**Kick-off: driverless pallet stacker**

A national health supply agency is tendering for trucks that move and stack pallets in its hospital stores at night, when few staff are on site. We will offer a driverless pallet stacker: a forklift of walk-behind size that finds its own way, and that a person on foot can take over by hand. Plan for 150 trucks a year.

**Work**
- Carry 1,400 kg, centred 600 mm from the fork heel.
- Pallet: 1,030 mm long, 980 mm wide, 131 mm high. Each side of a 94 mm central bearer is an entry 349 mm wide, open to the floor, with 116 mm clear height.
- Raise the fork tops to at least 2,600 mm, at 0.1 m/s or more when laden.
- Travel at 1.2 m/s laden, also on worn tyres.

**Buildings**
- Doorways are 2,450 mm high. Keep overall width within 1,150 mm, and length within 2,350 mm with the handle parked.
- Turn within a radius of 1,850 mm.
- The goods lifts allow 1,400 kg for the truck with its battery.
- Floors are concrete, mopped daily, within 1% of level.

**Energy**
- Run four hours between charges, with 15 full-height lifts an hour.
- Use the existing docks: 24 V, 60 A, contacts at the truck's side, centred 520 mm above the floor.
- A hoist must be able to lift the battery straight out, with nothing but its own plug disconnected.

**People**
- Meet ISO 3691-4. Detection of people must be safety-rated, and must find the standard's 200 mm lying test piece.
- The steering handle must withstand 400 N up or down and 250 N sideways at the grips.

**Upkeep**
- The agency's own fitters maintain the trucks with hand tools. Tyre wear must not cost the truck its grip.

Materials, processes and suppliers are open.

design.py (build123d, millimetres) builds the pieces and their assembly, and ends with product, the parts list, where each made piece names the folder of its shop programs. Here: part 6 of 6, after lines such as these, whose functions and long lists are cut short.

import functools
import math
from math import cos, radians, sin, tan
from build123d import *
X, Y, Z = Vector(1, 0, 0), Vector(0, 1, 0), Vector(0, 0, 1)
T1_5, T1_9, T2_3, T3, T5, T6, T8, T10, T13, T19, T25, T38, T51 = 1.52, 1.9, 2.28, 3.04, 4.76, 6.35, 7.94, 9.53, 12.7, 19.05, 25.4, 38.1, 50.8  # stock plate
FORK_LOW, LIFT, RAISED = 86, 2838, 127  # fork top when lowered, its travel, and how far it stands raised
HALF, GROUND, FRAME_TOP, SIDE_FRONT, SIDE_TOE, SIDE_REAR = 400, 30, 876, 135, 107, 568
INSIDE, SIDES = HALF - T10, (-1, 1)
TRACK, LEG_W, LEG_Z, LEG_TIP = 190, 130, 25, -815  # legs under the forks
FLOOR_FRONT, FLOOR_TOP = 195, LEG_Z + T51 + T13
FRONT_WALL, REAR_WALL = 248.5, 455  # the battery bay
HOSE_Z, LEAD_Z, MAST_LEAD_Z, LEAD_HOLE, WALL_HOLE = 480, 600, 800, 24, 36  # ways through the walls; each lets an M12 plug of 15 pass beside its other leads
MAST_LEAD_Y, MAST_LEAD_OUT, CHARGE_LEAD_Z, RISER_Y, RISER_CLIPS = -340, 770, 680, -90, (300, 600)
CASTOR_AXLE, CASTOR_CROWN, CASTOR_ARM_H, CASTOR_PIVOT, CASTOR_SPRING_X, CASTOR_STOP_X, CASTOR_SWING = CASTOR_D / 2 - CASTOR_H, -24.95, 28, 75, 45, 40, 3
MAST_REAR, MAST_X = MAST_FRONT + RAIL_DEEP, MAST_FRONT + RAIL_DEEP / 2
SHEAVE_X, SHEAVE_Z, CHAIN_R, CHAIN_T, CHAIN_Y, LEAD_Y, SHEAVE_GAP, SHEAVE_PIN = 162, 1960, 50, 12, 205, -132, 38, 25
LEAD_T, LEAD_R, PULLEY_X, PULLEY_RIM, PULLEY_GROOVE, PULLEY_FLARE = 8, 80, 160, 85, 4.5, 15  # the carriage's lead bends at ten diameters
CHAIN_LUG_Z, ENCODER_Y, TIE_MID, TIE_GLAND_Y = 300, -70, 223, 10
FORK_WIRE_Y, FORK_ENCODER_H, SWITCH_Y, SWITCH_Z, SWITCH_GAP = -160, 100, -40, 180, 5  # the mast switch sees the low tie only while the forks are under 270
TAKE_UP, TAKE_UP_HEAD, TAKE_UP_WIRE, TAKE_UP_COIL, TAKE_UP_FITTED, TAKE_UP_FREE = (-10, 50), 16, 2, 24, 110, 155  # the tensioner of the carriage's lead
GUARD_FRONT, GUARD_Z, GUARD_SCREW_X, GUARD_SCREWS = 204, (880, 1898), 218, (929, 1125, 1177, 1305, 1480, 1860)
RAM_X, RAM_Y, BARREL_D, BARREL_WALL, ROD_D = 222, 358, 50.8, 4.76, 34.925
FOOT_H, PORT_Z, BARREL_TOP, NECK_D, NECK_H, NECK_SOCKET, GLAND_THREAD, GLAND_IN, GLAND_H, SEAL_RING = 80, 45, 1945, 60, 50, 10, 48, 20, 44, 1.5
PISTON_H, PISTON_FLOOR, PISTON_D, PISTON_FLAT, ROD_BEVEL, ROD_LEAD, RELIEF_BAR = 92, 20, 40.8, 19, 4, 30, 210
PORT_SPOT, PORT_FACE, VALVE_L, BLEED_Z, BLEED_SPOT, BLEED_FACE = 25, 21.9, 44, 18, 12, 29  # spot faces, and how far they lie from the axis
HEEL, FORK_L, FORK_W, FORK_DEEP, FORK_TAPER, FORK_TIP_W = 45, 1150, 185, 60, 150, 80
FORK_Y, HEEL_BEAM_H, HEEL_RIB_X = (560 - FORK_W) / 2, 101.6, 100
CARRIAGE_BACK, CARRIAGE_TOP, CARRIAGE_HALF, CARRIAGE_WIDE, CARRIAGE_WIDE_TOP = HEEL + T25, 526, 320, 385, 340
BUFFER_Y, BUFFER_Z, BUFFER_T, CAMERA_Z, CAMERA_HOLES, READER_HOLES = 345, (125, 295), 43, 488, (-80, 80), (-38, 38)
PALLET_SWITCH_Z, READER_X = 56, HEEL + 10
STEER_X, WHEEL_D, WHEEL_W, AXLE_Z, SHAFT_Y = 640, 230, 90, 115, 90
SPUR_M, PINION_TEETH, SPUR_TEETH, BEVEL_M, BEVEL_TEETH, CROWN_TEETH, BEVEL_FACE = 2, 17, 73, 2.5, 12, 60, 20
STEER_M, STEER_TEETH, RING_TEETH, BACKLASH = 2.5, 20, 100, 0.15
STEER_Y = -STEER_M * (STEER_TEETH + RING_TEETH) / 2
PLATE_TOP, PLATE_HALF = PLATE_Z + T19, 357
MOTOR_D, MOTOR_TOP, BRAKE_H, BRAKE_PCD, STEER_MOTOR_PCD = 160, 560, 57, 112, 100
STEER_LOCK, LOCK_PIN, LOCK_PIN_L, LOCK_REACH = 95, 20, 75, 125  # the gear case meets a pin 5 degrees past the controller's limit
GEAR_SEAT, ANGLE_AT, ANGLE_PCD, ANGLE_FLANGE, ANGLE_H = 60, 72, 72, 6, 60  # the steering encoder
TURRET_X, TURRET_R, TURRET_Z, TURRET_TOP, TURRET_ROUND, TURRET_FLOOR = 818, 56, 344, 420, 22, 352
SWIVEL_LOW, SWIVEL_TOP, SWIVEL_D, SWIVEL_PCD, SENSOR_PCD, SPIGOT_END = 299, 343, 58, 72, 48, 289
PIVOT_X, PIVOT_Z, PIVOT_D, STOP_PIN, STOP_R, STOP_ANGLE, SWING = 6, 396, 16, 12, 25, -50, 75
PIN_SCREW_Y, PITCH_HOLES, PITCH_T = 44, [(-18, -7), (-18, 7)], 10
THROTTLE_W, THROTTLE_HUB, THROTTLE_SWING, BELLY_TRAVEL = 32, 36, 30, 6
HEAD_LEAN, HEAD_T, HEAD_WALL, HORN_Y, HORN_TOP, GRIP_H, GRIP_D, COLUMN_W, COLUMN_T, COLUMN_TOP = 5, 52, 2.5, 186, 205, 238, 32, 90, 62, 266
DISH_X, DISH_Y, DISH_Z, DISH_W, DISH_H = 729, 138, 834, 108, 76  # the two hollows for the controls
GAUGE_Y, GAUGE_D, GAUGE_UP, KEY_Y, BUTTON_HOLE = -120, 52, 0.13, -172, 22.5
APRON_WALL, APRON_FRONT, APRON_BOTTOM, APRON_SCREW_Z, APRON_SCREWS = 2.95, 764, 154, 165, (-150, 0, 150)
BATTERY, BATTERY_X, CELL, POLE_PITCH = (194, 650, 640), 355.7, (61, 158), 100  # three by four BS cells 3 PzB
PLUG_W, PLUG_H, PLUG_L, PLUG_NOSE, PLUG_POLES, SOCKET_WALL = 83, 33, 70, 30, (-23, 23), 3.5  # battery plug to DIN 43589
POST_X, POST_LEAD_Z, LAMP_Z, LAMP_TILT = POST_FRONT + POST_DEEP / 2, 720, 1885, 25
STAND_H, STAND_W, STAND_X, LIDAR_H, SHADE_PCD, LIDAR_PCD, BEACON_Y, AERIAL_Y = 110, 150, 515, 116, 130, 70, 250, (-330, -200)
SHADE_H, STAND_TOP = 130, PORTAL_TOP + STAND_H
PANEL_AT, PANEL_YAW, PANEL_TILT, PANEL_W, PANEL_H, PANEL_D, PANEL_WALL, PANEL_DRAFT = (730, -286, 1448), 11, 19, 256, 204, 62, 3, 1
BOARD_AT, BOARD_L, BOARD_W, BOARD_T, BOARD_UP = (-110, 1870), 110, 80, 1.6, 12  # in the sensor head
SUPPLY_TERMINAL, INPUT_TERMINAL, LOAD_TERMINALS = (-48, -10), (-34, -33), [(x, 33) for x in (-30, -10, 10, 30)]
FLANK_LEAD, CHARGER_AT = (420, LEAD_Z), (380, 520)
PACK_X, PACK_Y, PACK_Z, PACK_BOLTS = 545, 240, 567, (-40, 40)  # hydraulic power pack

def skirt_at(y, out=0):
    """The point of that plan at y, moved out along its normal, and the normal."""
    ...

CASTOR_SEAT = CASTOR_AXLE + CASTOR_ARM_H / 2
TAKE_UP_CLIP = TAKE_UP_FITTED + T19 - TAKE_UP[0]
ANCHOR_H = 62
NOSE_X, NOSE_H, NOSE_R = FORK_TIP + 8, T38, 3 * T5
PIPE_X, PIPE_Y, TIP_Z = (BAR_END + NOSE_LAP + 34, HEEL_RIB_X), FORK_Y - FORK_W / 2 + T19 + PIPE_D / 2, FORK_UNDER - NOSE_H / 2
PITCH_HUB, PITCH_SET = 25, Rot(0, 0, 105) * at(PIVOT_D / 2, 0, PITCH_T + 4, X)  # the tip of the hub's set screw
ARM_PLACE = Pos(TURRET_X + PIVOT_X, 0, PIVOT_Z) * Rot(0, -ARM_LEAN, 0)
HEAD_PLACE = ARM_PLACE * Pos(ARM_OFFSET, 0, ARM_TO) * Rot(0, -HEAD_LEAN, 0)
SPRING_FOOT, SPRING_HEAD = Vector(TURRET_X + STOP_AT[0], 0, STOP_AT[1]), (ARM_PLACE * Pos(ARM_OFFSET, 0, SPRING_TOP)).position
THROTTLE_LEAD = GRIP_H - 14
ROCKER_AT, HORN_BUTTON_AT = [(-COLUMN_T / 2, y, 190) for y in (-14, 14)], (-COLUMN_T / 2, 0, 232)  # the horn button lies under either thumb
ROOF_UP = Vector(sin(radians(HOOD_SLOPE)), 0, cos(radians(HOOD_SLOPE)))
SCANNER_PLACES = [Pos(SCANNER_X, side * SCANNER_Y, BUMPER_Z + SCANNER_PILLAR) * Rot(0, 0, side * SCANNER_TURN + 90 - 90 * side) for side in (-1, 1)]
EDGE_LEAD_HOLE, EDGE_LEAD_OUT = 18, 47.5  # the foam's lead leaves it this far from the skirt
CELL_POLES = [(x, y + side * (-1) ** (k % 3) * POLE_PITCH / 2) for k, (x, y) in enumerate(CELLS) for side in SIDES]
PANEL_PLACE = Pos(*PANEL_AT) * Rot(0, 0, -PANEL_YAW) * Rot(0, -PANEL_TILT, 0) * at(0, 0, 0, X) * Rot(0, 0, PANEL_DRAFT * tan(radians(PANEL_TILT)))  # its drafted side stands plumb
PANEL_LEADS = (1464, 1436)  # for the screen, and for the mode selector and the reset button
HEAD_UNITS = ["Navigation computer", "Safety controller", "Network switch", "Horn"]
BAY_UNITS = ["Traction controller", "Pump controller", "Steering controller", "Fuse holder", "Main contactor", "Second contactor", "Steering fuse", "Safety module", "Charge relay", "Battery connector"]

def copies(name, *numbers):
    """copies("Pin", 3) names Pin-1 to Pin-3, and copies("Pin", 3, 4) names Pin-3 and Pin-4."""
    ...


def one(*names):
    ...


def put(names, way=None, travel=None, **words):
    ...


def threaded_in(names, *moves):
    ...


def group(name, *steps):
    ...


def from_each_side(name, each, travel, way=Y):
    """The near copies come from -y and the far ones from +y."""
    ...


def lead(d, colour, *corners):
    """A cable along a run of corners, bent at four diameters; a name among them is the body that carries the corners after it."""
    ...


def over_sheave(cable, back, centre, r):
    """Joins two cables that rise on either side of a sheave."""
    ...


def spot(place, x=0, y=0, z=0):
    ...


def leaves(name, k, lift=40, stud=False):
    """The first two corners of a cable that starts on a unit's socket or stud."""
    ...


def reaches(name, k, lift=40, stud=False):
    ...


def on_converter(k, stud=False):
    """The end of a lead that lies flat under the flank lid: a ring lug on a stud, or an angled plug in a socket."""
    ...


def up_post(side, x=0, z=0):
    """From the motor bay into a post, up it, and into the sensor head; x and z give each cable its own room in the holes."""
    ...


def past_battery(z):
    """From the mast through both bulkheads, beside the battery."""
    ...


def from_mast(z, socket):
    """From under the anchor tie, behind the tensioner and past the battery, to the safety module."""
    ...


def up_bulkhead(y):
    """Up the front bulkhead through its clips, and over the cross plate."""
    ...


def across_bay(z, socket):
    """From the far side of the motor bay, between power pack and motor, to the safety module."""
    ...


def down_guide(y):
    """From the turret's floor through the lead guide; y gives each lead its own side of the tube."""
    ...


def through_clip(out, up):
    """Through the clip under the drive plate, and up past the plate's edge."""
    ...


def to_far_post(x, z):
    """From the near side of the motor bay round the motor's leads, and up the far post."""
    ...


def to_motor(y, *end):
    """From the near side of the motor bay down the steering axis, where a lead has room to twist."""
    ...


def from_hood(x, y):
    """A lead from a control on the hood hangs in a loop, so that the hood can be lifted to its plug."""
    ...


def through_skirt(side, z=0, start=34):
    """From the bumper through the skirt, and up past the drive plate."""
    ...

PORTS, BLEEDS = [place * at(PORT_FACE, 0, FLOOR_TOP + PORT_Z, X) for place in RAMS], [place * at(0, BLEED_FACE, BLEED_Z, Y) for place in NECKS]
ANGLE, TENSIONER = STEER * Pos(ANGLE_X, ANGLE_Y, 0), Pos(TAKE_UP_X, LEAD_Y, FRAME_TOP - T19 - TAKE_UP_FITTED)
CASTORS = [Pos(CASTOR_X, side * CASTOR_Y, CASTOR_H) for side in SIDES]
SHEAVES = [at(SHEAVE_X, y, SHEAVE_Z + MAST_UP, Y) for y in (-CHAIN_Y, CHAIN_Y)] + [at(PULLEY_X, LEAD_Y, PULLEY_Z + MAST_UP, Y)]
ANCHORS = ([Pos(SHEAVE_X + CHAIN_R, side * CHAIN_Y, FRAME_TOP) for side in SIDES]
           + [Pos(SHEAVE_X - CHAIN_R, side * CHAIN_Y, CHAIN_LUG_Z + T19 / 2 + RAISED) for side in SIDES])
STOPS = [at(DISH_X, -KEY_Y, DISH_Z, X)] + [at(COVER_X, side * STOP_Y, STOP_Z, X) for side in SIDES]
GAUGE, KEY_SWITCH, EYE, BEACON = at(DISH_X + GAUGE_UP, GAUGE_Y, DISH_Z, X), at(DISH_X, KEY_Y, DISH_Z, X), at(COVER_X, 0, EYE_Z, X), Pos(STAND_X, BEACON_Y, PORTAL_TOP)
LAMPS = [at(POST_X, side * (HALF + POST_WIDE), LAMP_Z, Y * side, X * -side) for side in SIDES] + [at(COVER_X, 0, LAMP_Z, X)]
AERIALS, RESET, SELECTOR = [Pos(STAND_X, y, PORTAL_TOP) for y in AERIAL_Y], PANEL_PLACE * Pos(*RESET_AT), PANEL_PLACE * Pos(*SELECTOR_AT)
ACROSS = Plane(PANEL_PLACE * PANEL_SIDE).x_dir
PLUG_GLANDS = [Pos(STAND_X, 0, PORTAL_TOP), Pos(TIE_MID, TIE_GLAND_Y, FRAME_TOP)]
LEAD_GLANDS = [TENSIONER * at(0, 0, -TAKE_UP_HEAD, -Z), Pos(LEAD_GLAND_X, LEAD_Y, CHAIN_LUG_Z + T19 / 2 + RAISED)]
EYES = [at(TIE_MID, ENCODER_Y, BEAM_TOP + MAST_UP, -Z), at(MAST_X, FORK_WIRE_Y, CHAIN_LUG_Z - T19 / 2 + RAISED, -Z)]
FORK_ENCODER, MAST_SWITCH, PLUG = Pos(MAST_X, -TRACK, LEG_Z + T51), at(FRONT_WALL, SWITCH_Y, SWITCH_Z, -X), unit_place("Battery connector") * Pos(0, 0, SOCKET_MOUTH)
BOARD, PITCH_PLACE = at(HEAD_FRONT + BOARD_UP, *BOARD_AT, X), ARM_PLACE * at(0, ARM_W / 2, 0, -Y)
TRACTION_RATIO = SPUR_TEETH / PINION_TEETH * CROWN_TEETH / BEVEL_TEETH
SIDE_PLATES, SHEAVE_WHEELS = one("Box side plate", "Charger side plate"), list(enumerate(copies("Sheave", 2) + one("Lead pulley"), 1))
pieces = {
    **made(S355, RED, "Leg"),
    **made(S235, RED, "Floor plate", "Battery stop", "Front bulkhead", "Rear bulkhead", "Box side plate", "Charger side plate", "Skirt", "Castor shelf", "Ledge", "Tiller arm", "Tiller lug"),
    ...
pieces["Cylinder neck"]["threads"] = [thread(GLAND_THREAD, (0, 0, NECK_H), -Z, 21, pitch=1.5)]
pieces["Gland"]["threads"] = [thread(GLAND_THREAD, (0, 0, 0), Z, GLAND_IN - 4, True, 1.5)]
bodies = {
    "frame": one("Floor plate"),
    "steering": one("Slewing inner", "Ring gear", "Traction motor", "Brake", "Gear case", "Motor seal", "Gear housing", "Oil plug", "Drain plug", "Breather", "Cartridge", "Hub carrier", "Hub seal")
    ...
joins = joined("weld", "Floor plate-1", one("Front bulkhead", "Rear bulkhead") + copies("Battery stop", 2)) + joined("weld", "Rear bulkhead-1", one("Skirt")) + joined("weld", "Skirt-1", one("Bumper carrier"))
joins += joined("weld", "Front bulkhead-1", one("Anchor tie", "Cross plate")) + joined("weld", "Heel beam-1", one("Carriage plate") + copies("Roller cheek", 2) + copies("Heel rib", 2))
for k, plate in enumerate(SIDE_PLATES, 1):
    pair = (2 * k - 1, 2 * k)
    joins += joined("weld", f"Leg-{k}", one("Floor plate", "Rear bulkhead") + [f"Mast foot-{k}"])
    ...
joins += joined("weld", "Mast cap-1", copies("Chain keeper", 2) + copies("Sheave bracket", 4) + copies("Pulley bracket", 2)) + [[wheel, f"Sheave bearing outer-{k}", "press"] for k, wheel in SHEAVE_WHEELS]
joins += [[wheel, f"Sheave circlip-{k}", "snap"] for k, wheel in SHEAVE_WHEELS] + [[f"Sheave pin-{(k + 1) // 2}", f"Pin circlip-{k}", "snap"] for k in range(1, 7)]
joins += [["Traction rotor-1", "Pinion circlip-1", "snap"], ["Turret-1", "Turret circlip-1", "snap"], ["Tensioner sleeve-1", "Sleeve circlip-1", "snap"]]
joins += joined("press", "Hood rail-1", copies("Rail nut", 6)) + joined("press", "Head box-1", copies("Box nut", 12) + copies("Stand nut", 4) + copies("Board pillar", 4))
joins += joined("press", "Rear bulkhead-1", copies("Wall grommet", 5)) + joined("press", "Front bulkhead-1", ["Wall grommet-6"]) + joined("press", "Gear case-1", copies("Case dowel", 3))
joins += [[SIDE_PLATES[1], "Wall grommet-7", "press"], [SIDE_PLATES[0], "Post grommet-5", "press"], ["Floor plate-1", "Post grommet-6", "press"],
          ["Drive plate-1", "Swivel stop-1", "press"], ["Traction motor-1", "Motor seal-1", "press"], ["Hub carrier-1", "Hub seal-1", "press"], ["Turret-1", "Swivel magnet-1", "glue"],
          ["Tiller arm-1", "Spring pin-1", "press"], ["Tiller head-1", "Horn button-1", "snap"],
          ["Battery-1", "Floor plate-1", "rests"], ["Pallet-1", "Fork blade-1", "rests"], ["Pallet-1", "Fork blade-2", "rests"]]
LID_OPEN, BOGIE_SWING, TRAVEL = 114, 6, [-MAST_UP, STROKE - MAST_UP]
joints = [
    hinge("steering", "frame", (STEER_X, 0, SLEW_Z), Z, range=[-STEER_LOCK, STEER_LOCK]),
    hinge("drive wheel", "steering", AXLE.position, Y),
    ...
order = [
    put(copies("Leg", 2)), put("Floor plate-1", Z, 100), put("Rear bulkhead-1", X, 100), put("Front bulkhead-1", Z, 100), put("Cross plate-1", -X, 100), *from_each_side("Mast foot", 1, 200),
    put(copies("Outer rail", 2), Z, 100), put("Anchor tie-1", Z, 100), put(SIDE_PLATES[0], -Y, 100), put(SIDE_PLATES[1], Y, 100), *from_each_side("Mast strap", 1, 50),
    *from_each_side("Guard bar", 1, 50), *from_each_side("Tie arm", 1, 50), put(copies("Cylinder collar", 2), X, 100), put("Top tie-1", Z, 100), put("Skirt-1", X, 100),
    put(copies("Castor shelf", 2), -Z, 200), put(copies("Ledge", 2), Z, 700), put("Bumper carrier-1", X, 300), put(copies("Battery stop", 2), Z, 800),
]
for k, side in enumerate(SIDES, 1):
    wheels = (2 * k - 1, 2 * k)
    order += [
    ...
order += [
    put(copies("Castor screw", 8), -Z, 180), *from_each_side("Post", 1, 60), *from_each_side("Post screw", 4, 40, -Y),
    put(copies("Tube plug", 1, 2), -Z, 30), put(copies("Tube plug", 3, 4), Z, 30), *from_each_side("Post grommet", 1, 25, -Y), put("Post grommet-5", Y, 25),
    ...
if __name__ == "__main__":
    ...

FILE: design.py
    for k, side in enumerate(SIDES, 1):
        order += [
            group(f"piston {k}", put(f"Piston-{k}"), put(f"Piston rod-{k}", Z, 100), put(f"Piston screw-{k}", -Z, 50)),
            group(f"gland {k}", put(f"Gland-{k}"), put(f"Rod seal-{k}", Z, 30), put(f"Wiper-{k}", Z, 20), put(f"Gland ring-{k}", -Z, 30)),  # the rod seal is folded into its groove
            group(f"cylinder {k}", put(f"Barrel-{k}"), put(f"Cylinder foot-{k}", -Z, 30), put(f"Cylinder neck-{k}", Z, 30), put(f"@piston {k}", Z, 1600), put(f"@gland {k}", Z, 150)),
            put(f"@cylinder {k}", Z, 2000), put(f"Foot screw-{k}", -Z, 80), *[threaded_in(f"{name}-{k}", X * 60, Z * 800) for name in ("Port seal", "Burst valve")],
            put(f"Bleed seal-{k}", Y * side, 40), put(f"Bleed screw-{k}", Y * side, 40),
        ]

    def rollers(numbers, way):
        return [put(names, way, 60) for n in numbers for names in (f"Roller shim-{n}", [f"Roller stud-{n}", f"Mast roller-{n}"])]

    order += [
        group("carriage", put("Carriage plate-1"), put(copies("Roller cheek", 2), X, 50), put("Heel beam-1", X, 150), put(copies("Heel rib", 2), -Z, 80), put(copies("Chain lug", 2), X, 150),
              put(copies("Fork blade", 2), -X, 50), put(copies("Fork bar", 4), -Z, 100), put(copies("Lead pipe", 2), -Z, 60),
              put(copies("Fork nose", 2), -Z, 60), *rollers((5, 6), -Y), *rollers((7, 8), Y), put(copies("Tip sensor", 2), -X, 70), put("Pallet sensor-1", -X, 70),
              threaded_in(copies("Tip sensor nut", 2), X * 60, -Z * 60), put("Pallet sensor nut-1", X, 60), put(copies("Heel buffer", 2), -X, 30), put(copies("Buffer screw", 4), X, 50),
              put("Mast gland-2", Z, 40), put("Pallet camera-1", -X, 30), put(copies("Camera screw", 2), X, 150), put("Code reader-1", Z, 30), put(copies("Reader screw", 2), Z, 120),
              put("Carriage junction-1", X, 150), put(copies("Junction screw", 2), X, 150)),
        *[group(f"anchor {k}", put(f"Chain anchor-{k}"), put(f"Anchor lock nut-{k}", -Z, 60)) for k in (1, 2, 3, 4)],
        *[group(f"sheave {k}", put(wheel), put([f"Sheave bearing outer-{k}", f"Sheave bearing inner-{k}"], Y, 50), put(f"Sheave circlip-{k}", Y, 20)) for k, wheel in SHEAVE_WHEELS],
        group("inner mast", put("Mast cap-1"), put("Wire eye-1", -Z, 20), put(copies("Chain keeper", 2), -Z, 50), put(copies("Sheave bracket", 4), -Z, 50), put(copies("Pulley bracket", 2), -Z, 50),
              put(copies("Inner rail", 2), -Z, 50), put("Low tie-1", X, 50), *rollers((1, 2), -Y), *rollers((3, 4), Y),
              threaded_in(["@sheave 1", "@sheave 2"], -Z * 20, -X * 160), threaded_in("Sheave pin-1", -Y * 63, -Z * 100, Y * 40, -X * 160), threaded_in("Sheave pin-2", -Y * 100, -X * 160),
              threaded_in(["Pin circlip-1", "Pin circlip-3"], -Y * 6, -X * 160), threaded_in(["Pin circlip-2", "Pin circlip-4"], Y * 6, -X * 160), put("@sheave 3", -X, 200),
              threaded_in("Sheave pin-3", Y * 100, -X * 160), threaded_in("Pin circlip-5", -Y * 5, -X * 160), threaded_in("Pin circlip-6", Y * 6, -X * 160),
              put("@carriage", -Z, 700), put(["@anchor 3", "@anchor 4"], Z, 300), put(copies("Anchor nut", 3, 4), -Z, 60), put("Wire eye-2", -Z, 30)),
        put(["@anchor 1", "@anchor 2"], Z, 100), put(copies("Anchor nut", 2), -Z, 60), put(["Plug gland-2", "Gland insert-2"], Z, 40),
        put(one("Height encoder", "Fork encoder"), Z, 100), put(copies("Tie screw", 4), Z, 100),
        put(["Mast switch-1", *copies("Cable clip", 2)], -X, 40), put(copies("Switch screw", 2) + copies("Clip screw", 2), -X, 70),
        group("tensioner", put("Tensioner sleeve-1"), put("Mast gland-1", -Z, 30), put("Tensioner spring-1", Z, 160)), put("@tensioner", -Z, 60), put("Sleeve circlip-1", Z, 30),
        put("@inner mast", Z, 2100), put(copies("Rod screw", 2), Z, 60), put("Guard-1", X, 100),
        *from_each_side("Guard washer", len(GUARD_SCREWS), 30), *from_each_side("Guard screw", len(GUARD_SCREWS), 30),

        threaded_in("Power pack-1", X * 4, Z * 700), put(copies("Pack screw", 2), -X, 60),
        group("controls", put("Heat plate-1"), put(one(*BAY_UNITS[:-1]), X, 30), put(copies("Bay unit screw", 18), X, 90)),
        threaded_in("@controls", X * 4, Z * 500), put(copies("Heat plate screw", 4), X, 50), threaded_in("Battery connector-1", X * 22, Z * 220), put(copies("Bay unit screw", 19, 20), X, 50),
        put("Charging contacts-1", Y, 30), put(copies("Contact screw", 2), Y, 40), put("Battery-1", Z, 900),
        threaded_in("Battery plug-1", -X * 40, Z * 200), put("Flank box-1", -Y, 30), put(copies("Flank pillar", 4), -Y, 80), put("DC converter-1", -Y, 80), put(copies("Converter screw", 2), -Y, 80),
        put("Flank lid-1", -Y, 30), put(copies("Flank screw", 4), -Y, 30),
        put("Battery lid-1", Z, 150), *[threaded_in(f"Lid pivot-{k}", Y * -20 * side, -Z * 50, X * 400) for k, side in enumerate(SIDES, 1)],
        group("hood rail", put("Hood rail-1"), *from_each_side("Rail nut", 2, 20, -Y), put(copies("Rail nut", 5, 6), -ROOF_UP, 20)), put("@hood rail", Z, 150), *from_each_side("Rail screw", 2, 60),

        group("hood", put("Hood-1"), put("Gauge-1", X, 100), put(one("Key switch", "Stop button"), X, 100), put(["Gauge nut-1", *copies("Device nut", 2)], -X, 220)),
        put("Apron-1", X, 200), *[put(f"Apron screw-{k}", skirt_at(y)[1], 60) for k, y in enumerate(APRON_SCREWS, 1)],
        *from_each_side("Cheek pillar", 2, 60), put("Near cheek-1", -Y, 200), put("Far cheek-1", Y, 200), *from_each_side("Cheek washer", 2, 150), *from_each_side("Cheek screw", 2, 150),
        put(copies("Bumper pillar", 4) + copies("Scanner pillar", 4), Z, 100), threaded_in("Bumper shell-1", Z * 70, X * 400), threaded_in("Safety edge-1", Z * 75, X * 400), put(copies("Edge screw", 6), -Z, 30),
        *[group(f"scanner {k}", put(f"Scanner plate-{k}"), put(f"Scanner-{k}", Z, 30), put(copies("Scanner screw", 2 * k - 1, 2 * k), -Z, 30)) for k in (1, 2)],
        put(["@scanner 1", "@scanner 2"], Z, 60), put(copies("Bumper washer", 4), Z, 30), put(copies("Bumper screw", 8), Z, 80),
        put("@hood", Z, 800), put(copies("Hood washer", 2), ROOF_UP, 30), put(copies("Hood screw", 2), ROOF_UP, 30),  # these two screws open the motor bay

        *[group(f"grip {k}", put(f"Grip-{k}"), put([f"Thumb throttle-{k}", f"Throttle hub-{k}"], Y * -side, 50)) for k, side in enumerate(SIDES, 1)],
        group("tiller head", put("Tiller head-1"), put("@grip 1", -Y, 60), put("@grip 2", Y, 60), put(copies("Lift rocker", 2) + one("Horn button"), -Plane(HEAD_PLACE).x_dir, 40)),
        group("tiller", put("Tiller arm-1"), *from_each_side("Tiller lug", 1, 30), *from_each_side("Tiller bush", 1, 20), put(one("Pitch sensor", "Pitch rotor"), -Plane(ARM_PLACE).x_dir, 60),
              put(copies("Pitch screw", 2), -Y, 25), put(one("Gas spring rod", "Gas spring tube"), -Plane(ARM_PLACE).z_dir, 300),
              put("Spring pin-1", Y, 70), put("Yoke-1", Plane(ARM_PLACE).z_dir, 80), put(copies("Yoke screw", 2), -Plane(ARM_PLACE).x_dir, 40), put("@tiller head", Plane(HEAD_PLACE).z_dir, 150),
              *from_each_side("Grip screw", 1, 30), put(copies("Head screw", 2), Plane(HEAD_PLACE).z_dir, 220), put(one("Belly switch", "Belly pad"), Plane(HEAD_PLACE).z_dir, 130),
              put(copies("Belly screw", 2), -Plane(HEAD_PLACE).x_dir, 30)),
        put("@tiller", Z, 100), put("Tiller pin-1", -Y, 150), put("Stop pin-1", -Y, 150), put(copies("Pin set screw", 2), Z, 50),
        threaded_in("Rotor set screw-1", Plane(PITCH_PLACE * PITCH_SET).z_dir * 60, Y * 70, X * 300),

        group("laser", put("Laser stand-1"), put("Navigation laser-1", Z, 30), put(copies("Laser screw", 3), -Z, 130), put(copies("Shade pillar", 4), Z, 30), put(copies("Shade nut", 4), -Z, 130),
              put("Sun hood-1", Z, 40), put(copies("Shade screw", 4), Z, 30)),
        group("head cover", put("Head cover-1"), put(["Stop button-2", "Stop button-3", "Obstacle camera-1", "Line lamp-3"], X, 70), put([*copies("Device nut", 3, 5), "Neck nut-3"], -X, 70)),
        group("sensor head", put("Head box-1"), put(copies("Box nut", 2), Z, 20), put(copies("Box nut", 3, 12) + copies("Stand nut", 4), -Z, 20), put(copies("Board pillar", 4), -X, 30),
              *from_each_side("Head end", 1, 30), put("Lamp board-1", X, 30), put(copies("Board screw", 4), X, 30),
              put(one("Plug gland", "Gland insert"), Z, 30), put("@laser", Z, 50), put(copies("Stand screw", 4), Z, 40), put(["Beacon-1", *copies("Aerial", 2)], Z, 40),
              threaded_in(["Device nut-6", *copies("Neck nut", 2), "Gland nut-1"], -Z * 30, X * 150)),
        put("@sensor head", Z, 400), *[threaded_in(copies("Box screw", 4 * k - 3, 4 * k), Y * -20 * side, X * 150) for k, side in enumerate(SIDES, 1)],
        put("Post grommet-3", Y, 25), put("Post grommet-4", -Y, 25), threaded_in(one(*HEAD_UNITS), Z * 6, X * 200), threaded_in(copies("Head unit screw", 8), Z * 100, X * 150), put("@head cover", X, 80), put(copies("Cover screw", 2), -Z, 30), put(copies("Cover screw", 3, 4), Z, 30),
        *from_each_side("Line lamp", 1, 30),
        group("panel", put("Panel case-1"), put("Touch screen-1", -Plane(PANEL_PLACE).z_dir, 90), put(copies("Screen screw", 4), -Plane(PANEL_PLACE).z_dir, 80),
              put(one("Reset button", "Mode selector"), Plane(PANEL_PLACE).z_dir, 40), put(copies("Neck nut", 4, 5), -Plane(PANEL_PLACE).z_dir, 80), put(copies("Back pillar", 4), -Plane(PANEL_PLACE).z_dir, 40)),
        put(copies("Cable gland", 2), Y, 40), put("Panel arm-1", Y, 60), put(copies("Arm screw", 4), Y, 40), put("@panel", ACROSS, 60), put(copies("Panel screw", 2), -ACROSS, 40),
        threaded_in(copies("Panel nut", 2), ACROSS * 12, Plane(PANEL_PLACE).z_dir * -50), put("Panel back-1", -Plane(PANEL_PLACE).z_dir, 10), put(copies("Back screw", 4), -Plane(PANEL_PLACE).z_dir, 40),
        put("Pallet-1", Z, 100),
    ]

    # Supply rails
    #   Battery rail: 24 V 255 Ah, through the hand plug under the lid, the 200 A fuse and two contactors in series, on 35 mm2; the controllers keep their sum under 200 A.
    #     Traction controller (75 A rated, 200 A peak): traction motor on three 16 mm2 phases; one channel of its encoder, and the brake (1 A) by way of the safety module.
    #     Pump controller (160 A at 210 bar): pump motor on 35 mm2; charge relay, and the lowering valve (1.5 A) by way of the safety module, which sends it the forks' height by CAN.
    #       Two hoses feed the cylinders, which take 2.7 l of the tank's 5 l, at 165 bar under the rated load.
    #     Steering controller (40 A), behind a 50 A fuse on 10 mm2: steering motor on one hybrid lead; one channel of the steering encoder; swivel sensor; tiller card (CAN).
    #   Control rail: 24 V from the 15 A fuse through the 20 A key switch, to the controllers' logic and to the DC converter (10 A) in the flank box, which feeds the sensor head up the near post.
    #     Safety controller: three stop buttons, the keyed mode selector and the reset button; a safe bus with 24 V runs down the far post to the safety module.
    #       Automatic: the scanners' fields are live, and the truck stops if the tiller leaves the upright. Hand: the computer's commands are barred, and the fields are muted only
    #       while the tiller stands between 10 and 70 degrees; it brakes at both ends. A change of mode stops the truck until the reset button is pressed.
    #       It sounds the horn for the tiller's horn button, which it hears by CAN, whatever the computer does.
    #     Safety module: both scanners and the safety edge; both channels of the tiller's pitch sensor; speed and steering angle from the encoders' second channels; and the height
    #       three times over, from the fork encoder, the mast's height encoder and the mast switch. Unless all three say that the forks are under 270, it allows 0.3 m/s: 0.007 g
    #       in the tightest turn, against the 0.05 g at which the laden truck leans at full lift. If the forks' travel and twice the mast's differ by 10, the forks hang up,
    #       the chains are slack or a wire has broken: it stops lowering and travel, and allows only lifting.
    #       It feeds each contactor's coil and reads its mirror contact, and its contacts lie in the leads of brake and lowering valve.
    #       A stop opens all four, whatever the controllers do; a welded contact bars the next start.
    #     Navigation computer: touch panel, aerials, and the CAN bus down the far post to the traction, pump and steering controllers.
    #     Network switch: computer, navigation laser, obstacle camera, and a high-flex Ethernet and 24 V lead down the near post and over the lead pulley to the carriage's switch,
    #       which takes the pallet camera, the code reader, both tip sensors and the pallet sensor.
    #     Lamp board (4 A): side lamps, rear lamp, beacon and horn; the computer switches its four channels.
    #   Charging plate: 60 A on 16 mm2, through the charge relay and its fuse; the plate is dead until the truck has docked.
    POLES = [(BATTERY_X + CELL_POLES[k][0], CELL_POLES[k][1], FLOOR_TOP + BATTERY[2]) for k in (0, -1)]
    PHASES = [(STEER_X - 90, y, 564) for y in (-24, 0, 24)]

    def on_board(terminal, lift):
        return [spot(BOARD, *terminal, BOARD_T + 10 + up) for up in (0, lift)]

    cables = [
        *[over_sheave(lead(CHAIN_T, "dark grey", spot(ANCHORS[k], z=ANCHOR_H), (SHEAVE_X + CHAIN_R, y, FRAME_TOP + 200)),  # leaf chains
                      lead(CHAIN_T, "dark grey", "carriage", spot(ANCHORS[k + 2], z=ANCHOR_H + 40), spot(ANCHORS[k + 2], z=ANCHOR_H)), SHEAVES[k].position, CHAIN_R) for k, y in enumerate((-CHAIN_Y, CHAIN_Y))],
        *[lead(13, "black", (PACK_X - 15, PACK_Y + side * 70, PACK_Z), *bends, (400, side * RAM_Y, HOSE_Z), (400, side * RAM_Y, FLOOR_TOP + PORT_Z), spot(port, z=SEAL_RING + VALVE_L))
          for side, port, bends in zip(SIDES, PORTS, ([(PACK_X - 15, 90, PACK_Z - 10), (490, 85, 420), (510, -200, 420), (510, -RAM_Y, HOSE_Z)],
                                                      [(PACK_X - 15, RAM_Y, PACK_Z), (PACK_X - 15, RAM_Y, HOSE_Z)]))],  # hoses

        # battery rail
        *[lead(10, colour, pole, (*pole[:2], spot(PLUG)[2]), (290, pole[1] * 0.8, spot(PLUG)[2]), "battery plug", spot(PLUG, x, 0, -PLUG_L - 95), spot(PLUG, x, 0, -PLUG_L))
          for colour, pole, x in zip(("black", "red"), POLES, PLUG_POLES)],
        lead(10, "red", *leaves("Battery connector", 1, 40, True), *reaches("Fuse holder", 0, 46, True)),
        lead(10, "red", *leaves("Fuse holder", 1, 60, True), *reaches("Main contactor", 0, 32, True)),
        lead(10, "red", *leaves("Main contactor", 1, 45, True), *reaches("Second contactor", 1, 45, True)),
        lead(10, "red", *leaves("Second contactor", 0, 45, True), (590, 30, 705), *reaches("Pump controller", 3, 60, True)),
        lead(10, "black", *leaves("Battery connector", 0, 42, True), *reaches("Pump controller", 2, 40, True)),
        lead(10, "red", *leaves("Pump controller", 3, 110, True), *reaches("Traction controller", 4, 100, True)),
        lead(10, "black", *leaves("Pump controller", 2, 80, True), *reaches("Traction controller", 3, 70, True)),
        lead(10, "red", *leaves("Pump controller", 3, 40, True), (560, -100, 590), *reaches("Steering fuse", 0, 40, True)),
        lead(6, "red", *leaves("Steering fuse", 1, 22, True), (526, -34, 560), *reaches("Steering controller", 0, 24, True)),
        lead(6, "black", *leaves("Pump controller", 2, 30, True), *reaches("Steering controller", 1, 30, True)),
        *[lead(10, colour, *leaves("Pump controller", k, 130 + 15 * k, True), (660, 120, 800 - 20 * k), (540, 140 + 20 * k, 800), (PACK_X - 30, 150 + 20 * k, 860), (PACK_X - 30, PACK_Y - 20 + 40 * k, 860),
               (PACK_X - 30, PACK_Y - 20 + 40 * k, PACK_Z + 259)) for k, colour in enumerate(("red", "black"))],
        *[lead(8, "orange", *leaves("Traction controller", k, 120, True), (670, -130 + 15 * k, 790), (STEER_X, 12 * k - 12, 790), "steering", (STEER_X, 12 * k - 12, 670), (x + 18, y, 640), (x, y, 600), (x, y, z))
          for k, (x, y, z) in enumerate(PHASES)],
        lead(8, "black", *leaves("Steering controller", 0, 26), (548, -130, 590), (570, -240, 535), (STEER_X, -240, 535), (STEER_X, STEER_Y - 52, PLATE_TOP + 198)),
        *[lead(7, colour, (CHARGER_AT[0], HALF, CHARGER_AT[1] + z), (CHARGER_AT[0], RAM_Y - 8, CHARGER_AT[1] + z), (CHARGER_AT[0] - z, RAM_Y, CHARGE_LEAD_Z + z), (640 + z, RAM_Y - 12, CHARGE_LEAD_Z + z),
               (640 + z, 120, 760), *end)
          for colour, z, end in (("red", 5, reaches("Charge relay", 1, 40, True)), ("black", -5, [(615, -60, 800), *reaches("Battery connector", 0, 70, True)]))],
        lead(7, "red", *leaves("Charge relay", 0, 60, True), *reaches("Fuse holder", 0, 80, True)), lead(4, "grey", *leaves("Charge relay", 0, 30), (555, 0, 700), *reaches("Pump controller", 4, 20)),

        # stop circuit
        *[lead(5, "yellow", spot(place, z=T3), spot(place, z=-20), *through_skirt(side, 3), *end)
          for side, place, end in zip(SIDES, SCANNER_PLACES, ([(620, -300, 500), *reaches("Safety module", 9, 50)], across_bay(423, 13)))],
        lead(4, "yellow", *through_skirt(1, -3, EDGE_LEAD_OUT), *across_bay(430, 14)),
        *[lead(3, "black", spot(place, z=-behind), spot(place, z=-52 + up), spot(PANEL_PLACE, 70, -10, -52 + up), spot(PANEL_PLACE, -92, -10, -52 + up), spot(PANEL_PLACE, -112, -5, -41 + up),
               spot(PANEL_PLACE, -PANEL_W / 2 - 25, -5, -41 + up), (POST_X - up * 0.9, -345, PANEL_LEADS[1]), (POST_X - up * 0.9, -HALF - 20, PANEL_LEADS[1]), (POST_X - 18 - up, -HALF - 26, 1520),
               *up_post(-1, -7, 1 + up)[2:], (POST_X - 30, -200, 1830 + up), *reaches("Safety controller", k, 55))
          for k, (place, behind, up) in enumerate(((SELECTOR, 30, 1.6), (RESET, 26, -1.6)))],
        lead(4, "yellow", *leaves("Safety controller", 2, 20), (505, -10, 1800), (505, 280, 1800), *reaches("Horn", 0, 40)),
        lead(4, "yellow", *from_hood(DISH_X - 46, -KEY_Y), (630, 338, 760), *up_post(1, 6.5, -1), (POST_X, 200, 1805), *reaches("Safety controller", 3, 30)),
        *[lead(4, "yellow", spot(place, z=-46), spot(place, z=-62), (556, place.position.Y, 1810), *reaches("Safety controller", 4 + k, 45, True)) for k, place in enumerate(STOPS[1:])],
        lead(5, "yellow", *leaves("Safety module", 3, 55), *to_far_post(-4, -5), (POST_X, 200, 1795), *reaches("Safety controller", 5, 25)),
        lead(4, "yellow", *leaves("Safety module", 4, 40), (565, -158, 620), (565, -150, 725), (565, 10, 730), *reaches("Main contactor", 0, 28)),
        lead(4, "yellow", *leaves("Safety module", 5, 34), (558, -158, 620), (558, -150, 718), (558, 92, 718), *reaches("Second contactor", 0, 20)),
        lead(5, "grey", *leaves("Traction controller", 0, 24), *reaches("Safety module", 0, 40)),
        lead(5, "grey", *leaves("Safety module", 1, 60), *to_motor(0, STEER_X + 40, 0, MOTOR_TOP + BRAKE_H)),
        lead(4, "grey", *leaves("Pump controller", 1, 20), *reaches("Safety module", 7, 28)),
        lead(4, "grey", *leaves("Safety module", 6, 20), (540, -150, 445), (540, 60, 445), (600, 98, 445), (700, 190, 490), (705, PACK_Y + 28, PACK_Z), (PACK_X + 120, PACK_Y + 28, PACK_Z)),

        # encoders and tiller
        *[lead(5, "grey", *start, *to_motor(y, STEER_X + 72, y, MOTOR_TOP + 10)) for y, start in ((9, leaves("Traction controller", 1, 40)), (-9, leaves("Safety module", 2, 60)))],
        *[lead(5, "grey", spot(ANGLE, 0, y, PLATE_TOP + ANGLE_H + 10), spot(ANGLE, 0, y, z), (600, 100, z), (530, 60, z), *end)
          for y, z, end in ((14, 460, reaches("Steering controller", 4, 18)), (-14, 453, [(535, -110, 453), *reaches("Safety module", 8, 22)]))],
        lead(6, "black", "tiller", spot(HEAD_PLACE, 0, 0, COLUMN_TOP - 110), spot(HEAD_PLACE, 0, 0, -70), spot(ARM_PLACE, 16, -20, 400), spot(ARM_PLACE, 16, -20, 45),
             "turret", (TURRET_X - 14, -10, PIVOT_Z + 18), (TURRET_X - 14, -6, PIVOT_Z - 14), (TURRET_X, -2, TURRET_FLOOR + 8), "frame", *down_guide(-2),
             *through_clip(0, -2.6), (700, 150, 480), (600, 108, 480), (530, 70, 480), *reaches("Steering controller", 3, 18)),
        lead(3, "grey", "tiller", spot(PITCH_PLACE, -19, 0, PITCH_T), spot(PITCH_PLACE, -19, 0, 26), "turret", (TURRET_X - 10, 4, PIVOT_Z - 22), (TURRET_X, 3.2, TURRET_FLOOR + 8),
             "frame", *down_guide(3.2), *through_clip(2.6, 2.4), *across_bay(437, 15)),
        *[lead(4, "black", "tiller", spot(HEAD_PLACE, 0, side * (COLUMN_W / 2 + 0.5), THROTTLE_LEAD), spot(HEAD_PLACE, 0, side * 28, THROTTLE_LEAD)) for side in SIDES],
        *[lead(4, "black", "tiller", spot(HEAD_PLACE, x + 14, y, z), spot(HEAD_PLACE, -4, y, z)) for x, y, z in [*ROCKER_AT, HORN_BUTTON_AT]],
        lead(4, "grey", (TURRET_X, 31, SWIVEL_LOW - 6), (TURRET_X, 70, SWIVEL_LOW - 6), *through_clip(-1.8, 2.6), (700, 140, 470), (600, 100, 470), (526, 60, 470), *reaches("Steering controller", 2, 14)),

        # control rail and CAN bus
        lead(5, "grey", *from_hood(DISH_X - 40, KEY_Y), *reaches("Fuse holder", 0, 110)),
        lead(4, "grey", *from_hood(DISH_X - 48, GAUGE_Y), (590, -200, 770), *reaches("Traction controller", 3, 50)),
        lead(4, "grey", *from_hood(DISH_X - 40, KEY_Y + 7), (590, -216, 770), *reaches("Traction controller", 4, 40)),
        lead(5, "grey", *from_hood(DISH_X - 40, KEY_Y - 7), (630, -250, 770), (600, -338, 620), (500, -RAM_Y, LEAD_Z + 6), (FLANK_LEAD[0], -RAM_Y, LEAD_Z + 6),
             (FLANK_LEAD[0], -HALF - 44, LEAD_Z + 6), on_converter(1, True)),
        lead(4, "black", *leaves("Traction controller", 3, 40, True), (600, -330, 630), (500, 6 - RAM_Y, LEAD_Z), (FLANK_LEAD[0] + 6, 6 - RAM_Y, LEAD_Z), (FLANK_LEAD[0] + 6, -HALF - 46, LEAD_Z),
             (300, -HALF - 46, 430), on_converter(1)),
        lead(7, "black", on_converter(0, True), (250, -HALF - 42, LEAD_Z - 4), (FLANK_LEAD[0] - 5, -HALF - 42, LEAD_Z - 4), (FLANK_LEAD[0] - 5, -RAM_Y - 6, LEAD_Z - 4), (POST_X - 5, -RAM_Y - 6, LEAD_Z - 4), (POST_X - 5, -335, 650),
             *up_post(-1, -3, -6), (POST_X - 5, 20, 1815), *reaches("Safety controller", 2, 40, True)),
        lead(5, "violet", *leaves("Traction controller", 5, 40), *to_far_post(2.5, -6.5), (570, 200, 1830), (578, -230, 1820), *reaches("Navigation computer", 7, 50)),
        lead(4, "violet", *leaves("Traction controller", 6, 20), *reaches("Pump controller", 0, 24)), lead(4, "violet", *leaves("Pump controller", 5, 14), *reaches("Steering controller", 1, 20)),
        lead(4, "violet", *leaves("Pump controller", 2, 34), *reaches("Safety module", 16, 24)),

        # sensor head
        lead(5, "black", *leaves("Safety controller", 0, 25, True), (500, -80, 1790), *reaches("Navigation computer", 0, 50)),
        lead(5, "black", *leaves("Safety controller", 1, 30, True), (500, -50, 1800), *on_board(SUPPLY_TERMINAL, 40)[::-1]),
        lead(5, "black", *leaves("Safety controller", 3, 25, True), *reaches("Network switch", 4, 69)),
        lead(5, "grey", *leaves("Navigation computer", 6, 50), *on_board(INPUT_TERMINAL, 60)[::-1]),
        *[lead(5, "blue", *on_board(LOAD_TERMINALS[0], 30), (POST_X - 30, side * 300, 1850), *up_post(side, -2.5, 7)[:1:-1], (POST_X, side * (HALF + 14), LAMP_Z), spot(lamp, z=-10))
          for side, lamp in zip(SIDES, LAMPS)],
        lead(5, "blue", *on_board(LOAD_TERMINALS[1], 90), (570, 0, LAMP_Z), spot(LAMPS[2], z=-10)),
        lead(5, "blue", *on_board(LOAD_TERMINALS[2], 50), (STAND_X - 12, BEACON_Y - 50, 1890), (STAND_X, BEACON_Y, 1900), spot(BEACON, z=-16)),
        lead(5, "blue", *on_board(LOAD_TERMINALS[3], 70), (570, 294, 1850), *reaches("Horn", 1, 60)),
        lead(4, "black", *leaves("Navigation computer", 1, 50), *reaches("Safety controller", 4, 30)), lead(4, "green", *leaves("Navigation computer", 2, 60), *reaches("Network switch", 0, 90)),
        lead(6, "green", (STAND_X, 0, STAND_TOP), (STAND_X, 0, 1860), *reaches("Network switch", 1, 110)),
        lead(5, "green", spot(EYE, z=-16), spot(EYE, z=-30), (588, 20, 1800), *reaches("Network switch", 3, 70)),
        *[lead(3, "black", spot(place, z=-14), spot(place, z=-60), *reaches("Navigation computer", 3 + k, 80)) for k, place in enumerate(AERIALS)],
        lead(6, "black", spot(PANEL_PLACE, -88, 0, -30), spot(PANEL_PLACE, -105, 0, -PANEL_D / 2 - 10), spot(PANEL_PLACE, -PANEL_W / 2 - 25, 0, -PANEL_D / 2 - 10), (POST_X, -325, PANEL_LEADS[0]),
             (POST_X, -HALF - 26, PANEL_LEADS[0]), *up_post(-1, 4, 4.5)[2:], *reaches("Navigation computer", 5, 50)),

        # mast and carriage; the carriage's lead hangs slack under its tensioner
        over_sheave(lead(LEAD_T, "black", *leaves("Network switch", 2, 125), (540, -250, 1840), *up_post(-1, 5.5, -3)[::-1], (620, -325, 695), (620, -325, MAST_LEAD_OUT - 8), *past_battery(-8)[::-1],
                         (FRONT_WALL - 28, -262, MAST_LEAD_Z - 8), spot(TENSIONER, 0, -110, -170), spot(TENSIONER, 0, 0, -170), "tensioner", spot(TENSIONER, z=-50), spot(TENSIONER, z=TAKE_UP_CLIP + 20)),
                    lead(LEAD_T, "black", "carriage", spot(LEAD_GLANDS[1], z=50), spot(LEAD_GLANDS[1], z=-85), (140, -60, 225 + RAISED), *reaches("Carriage junction", 0, 40)), SHEAVES[2].position, LEAD_R),
        lead(4, "black", "carriage", (HEEL, 0, CAMERA_Z + RAISED), (120, 0, CAMERA_Z + RAISED), *reaches("Carriage junction", 4, 20)),
        lead(4, "black", "carriage", (READER_X + 20, 0, CARRIAGE_TOP + RAISED + 40), (130, 0, CARRIAGE_TOP + RAISED + 40), *reaches("Carriage junction", 5, 30)),
        lead(4, "black", "carriage", (HEEL + 46, 0, PALLET_SWITCH_Z + RAISED), (120, 0, PALLET_SWITCH_Z + RAISED), *reaches("Carriage junction", 2, 24)),
        *[lead(3.5, "black", "carriage", *[(x, side * y, TIP_Z + RAISED) for x, y in ((NOSE_X + 46, FORK_Y), (NOSE_X + 70, FORK_Y), (PIPE_X[0] - 50, PIPE_Y + 9), (PIPE_X[0] - 12, PIPE_Y), (PIPE_X[1] + 18, PIPE_Y))],
               (120, side * 50, 200 + RAISED), *reaches("Carriage junction", 2 + side, 20)) for side in SIDES],
        lead(1, "grey", (TIE_MID, ENCODER_Y, FRAME_TOP + 76), "inner mast", spot(EYES[0], z=14)),  # draw wires
        lead(1, "grey", spot(FORK_ENCODER, 0, FORK_WIRE_Y + TRACK, FORK_ENCODER_H), "carriage", spot(EYES[1], z=14)),
        lead(6, "grey", (TIE_MID, ENCODER_Y + 25, FRAME_TOP + 30), spot(PLUG_GLANDS[1], 0, -36, 30), spot(PLUG_GLANDS[1], 0, -36, 80), spot(PLUG_GLANDS[1], 0, 0, 80),
             spot(PLUG_GLANDS[1], 0, 0, MAST_LEAD_Z + 10 - FRAME_TOP), *from_mast(10, 10)),
        lead(5, "grey", spot(FORK_ENCODER, 16, 40, 30), spot(FORK_ENCODER, 16, TRACK + RISER_Y - 5, 30), (MAST_X + 22, RISER_Y, 50), (TIE_MID, RISER_Y, 50), (TIE_MID, RISER_Y, FLOOR_TOP + 50),
             *up_bulkhead(-2.6), (FRONT_WALL - 17, RISER_Y - 2.6, MAST_LEAD_Z - 1), *from_mast(-1, 11)),

        lead(4, "yellow", (FRONT_WALL - 16, SWITCH_Y, SWITCH_Z + 16), (FRONT_WALL - 16, SWITCH_Y, SWITCH_Z + 40), *up_bulkhead(2.6), (FRONT_WALL - 17, RISER_Y + 2.6, MAST_LEAD_Z + 4), *from_mast(4, 12)),
    ]

    product = {
        "name": "Autonomous pallet stacker, 1.4 t", "yearly": 150, "pieces": pieces, "bodies": bodies, "joins": joins, "joints": joints, "order": order,
        "stops": [
            {"joint": "inner mast", "at": TRAVEL[0], "between": ["Inner rail-1", "Mast foot-1"]}, {"joint": "inner mast", "at": TRAVEL[1], "between": ["Piston-1", "Gland-1"]},
            *[{"joint": f"bogie {k}", "at": side * BOGIE_SWING, "between": [f"Rocker-{2 * k}", f"Leg-{k}"]} for k in (1, 2) for side in SIDES],
            *[{"joint": "turret", "at": angle, "between": one("Turret", "Swivel stop")} for angle in (-90, 90)],
            *[{"joint": "steering", "at": side * STEER_LOCK, "between": ["Gear case-1", f"Steering stop-{k}"]} for k, side in enumerate(SIDES, 1)],
            *[{"joint": "tensioner", "at": end, "between": one(name, "Anchor tie")} for end, name in zip(TAKE_UP, ("Sleeve circlip", "Tensioner sleeve"))],
            *[{"joint": f"castor arm {k}", "at": angle, "between": [f"Castor arm-{k}", f"Castor fork-{k}"]} for k in (1, 2) for angle in (0, CASTOR_SWING)],
            *[{"joint": "belly pad", "at": end, "between": one("Belly pad", "Belly switch")} for end in (-BELLY_TRAVEL, 0)],
            *[{"joint": "tiller", "at": angle, "between": one("Tiller lug", "Stop pin")} for angle in (0, SWING)],
            {"joint": "battery plug", "at": 0, "between": one("Battery plug", "Battery connector")},
            {"joint": "lid", "at": 0, "between": one("Battery lid", "Box side plate")}, {"joint": "lid", "at": LID_OPEN, "between": one("Battery lid", "Hood")},
        ],
        "springs": [
            {"copy": "Tensioner spring-1", "from": ["tensioner", list(spot(TENSIONER))], "to": ["frame", list(spot(TENSIONER, z=TAKE_UP_FITTED))]},
            *[{"copy": f"Castor spring-{k}", "from": [f"castor arm {k}", list(spot(place, CASTOR_SPRING_X, 0, CASTOR_SEAT))], "to": [f"castor {k}", list(spot(place, CASTOR_SPRING_X, 0, CASTOR_CROWN))]}
              for k, place in enumerate(CASTORS, 1)],
        ],
        "loops": [{"between": ["spring tube", "tiller"], "at": list(SPRING_HEAD), "axis": [0, 1, 0]}],
        "couples": [
            {"follows": "bevel shaft", "drive": "drive wheel", "ratio": CROWN_TEETH / BEVEL_TEETH, "between": one("Bevel shaft", "Crown wheel")},
            {"follows": "rotor", "drive": "bevel shaft", "ratio": -SPUR_TEETH / PINION_TEETH, "between": one("Motor pinion", "Spur wheel")},
            {"follows": "steering pinion", "drive": "steering", "ratio": -RING_TEETH / STEER_TEETH, "between": one("Steering pinion", "Ring gear")},
            {"follows": "encoder wheel", "drive": "steering", "ratio": -RING_TEETH / STEER_TEETH, "between": one("Encoder wheel", "Ring gear")},
            {"follows": "carriage", "drive": "inner mast", "ratio": 1, "cable": True},  # by the two leaf chains
        ],
        "drives": [
            {"joint": "drive wheel", "by": one("Traction motor", "Traction rotor"), "rated": round(5.3 * TRACTION_RATIO * 0.94), "peak": round(16 * TRACTION_RATIO * 0.94), "speed": round(2700 * 6 / TRACTION_RATIO), "brake": True},
            {"joint": "steering", "by": one("Steering motor", "Steering shaft"), "rated": 195, "peak": 390, "speed": 72},
            {"joint": "inner mast", "by": one("Barrel", "Piston rod"), "rated": 36000, "peak": 38000, "speed": 62, "brake": True},  # two plungers at 210 bar and 7.2 l/min, less friction; the check valve holds them
        ],
        "tools": [{"on": "Fork blade-1", "at": [HEEL - 600, 0, FORK_LOW + RAISED], "payload_kg": 1400}],
        "rolls": {"along": [1, 0, 0], "driven_by": "drive wheel",
                  "wheels": [["drive wheel", "Drive tyre-1"], *[[f"load wheel {k}", f"Load wheel-{k}"] for k in (1, 2, 3, 4)], *[[f"castor wheel {k}", f"Castor wheel-{k}"] for k in (1, 2)]]},
        "carries": [{"on": copies("Fork blade", 2), "newtons": 13700}],
        "cables": cables,
        "tolerances": {"together": [["Gear housing", "Gear case"]]},
        "show": [
            {"move": {"drive wheel": -360}, "seconds": 1.5}, {"move": {"inner mast": 1000}, "seconds": 2}, {"move": {"steering": 60, "turret": 60, "tiller": 40}, "seconds": 1},
            {"move": {"steering": 0, "turret": 0, "tiller": 0}, "seconds": 1}, {"move": {"inner mast": 0}, "seconds": 1.5}, {"move": {"drive wheel": 0}, "seconds": 1},
        ],
        "spec": {"grams": 1250000, "volts": 24, "watts": 5000,
                 "loads": [{"joint": "tiller", "newtons": 400}, {"joint": "turret", "newtons": 250}, {"joint": "drive wheel", "newton_metres": round(16 * TRACTION_RATIO)}, {"in": "Barrel-1", "bar": RELIEF_BAR}],
                 "flows": [{"of": "oil", "bar": RELIEF_BAR, "bore": 7, "in": [RAM_X + PORT_FACE + 40, side * RAM_Y, FLOOR_TOP + PORT_Z], "out": [RAM_X, side * RAM_Y, FLOOR_TOP + FOOT_H + 50]} for side in SIDES]},
    }
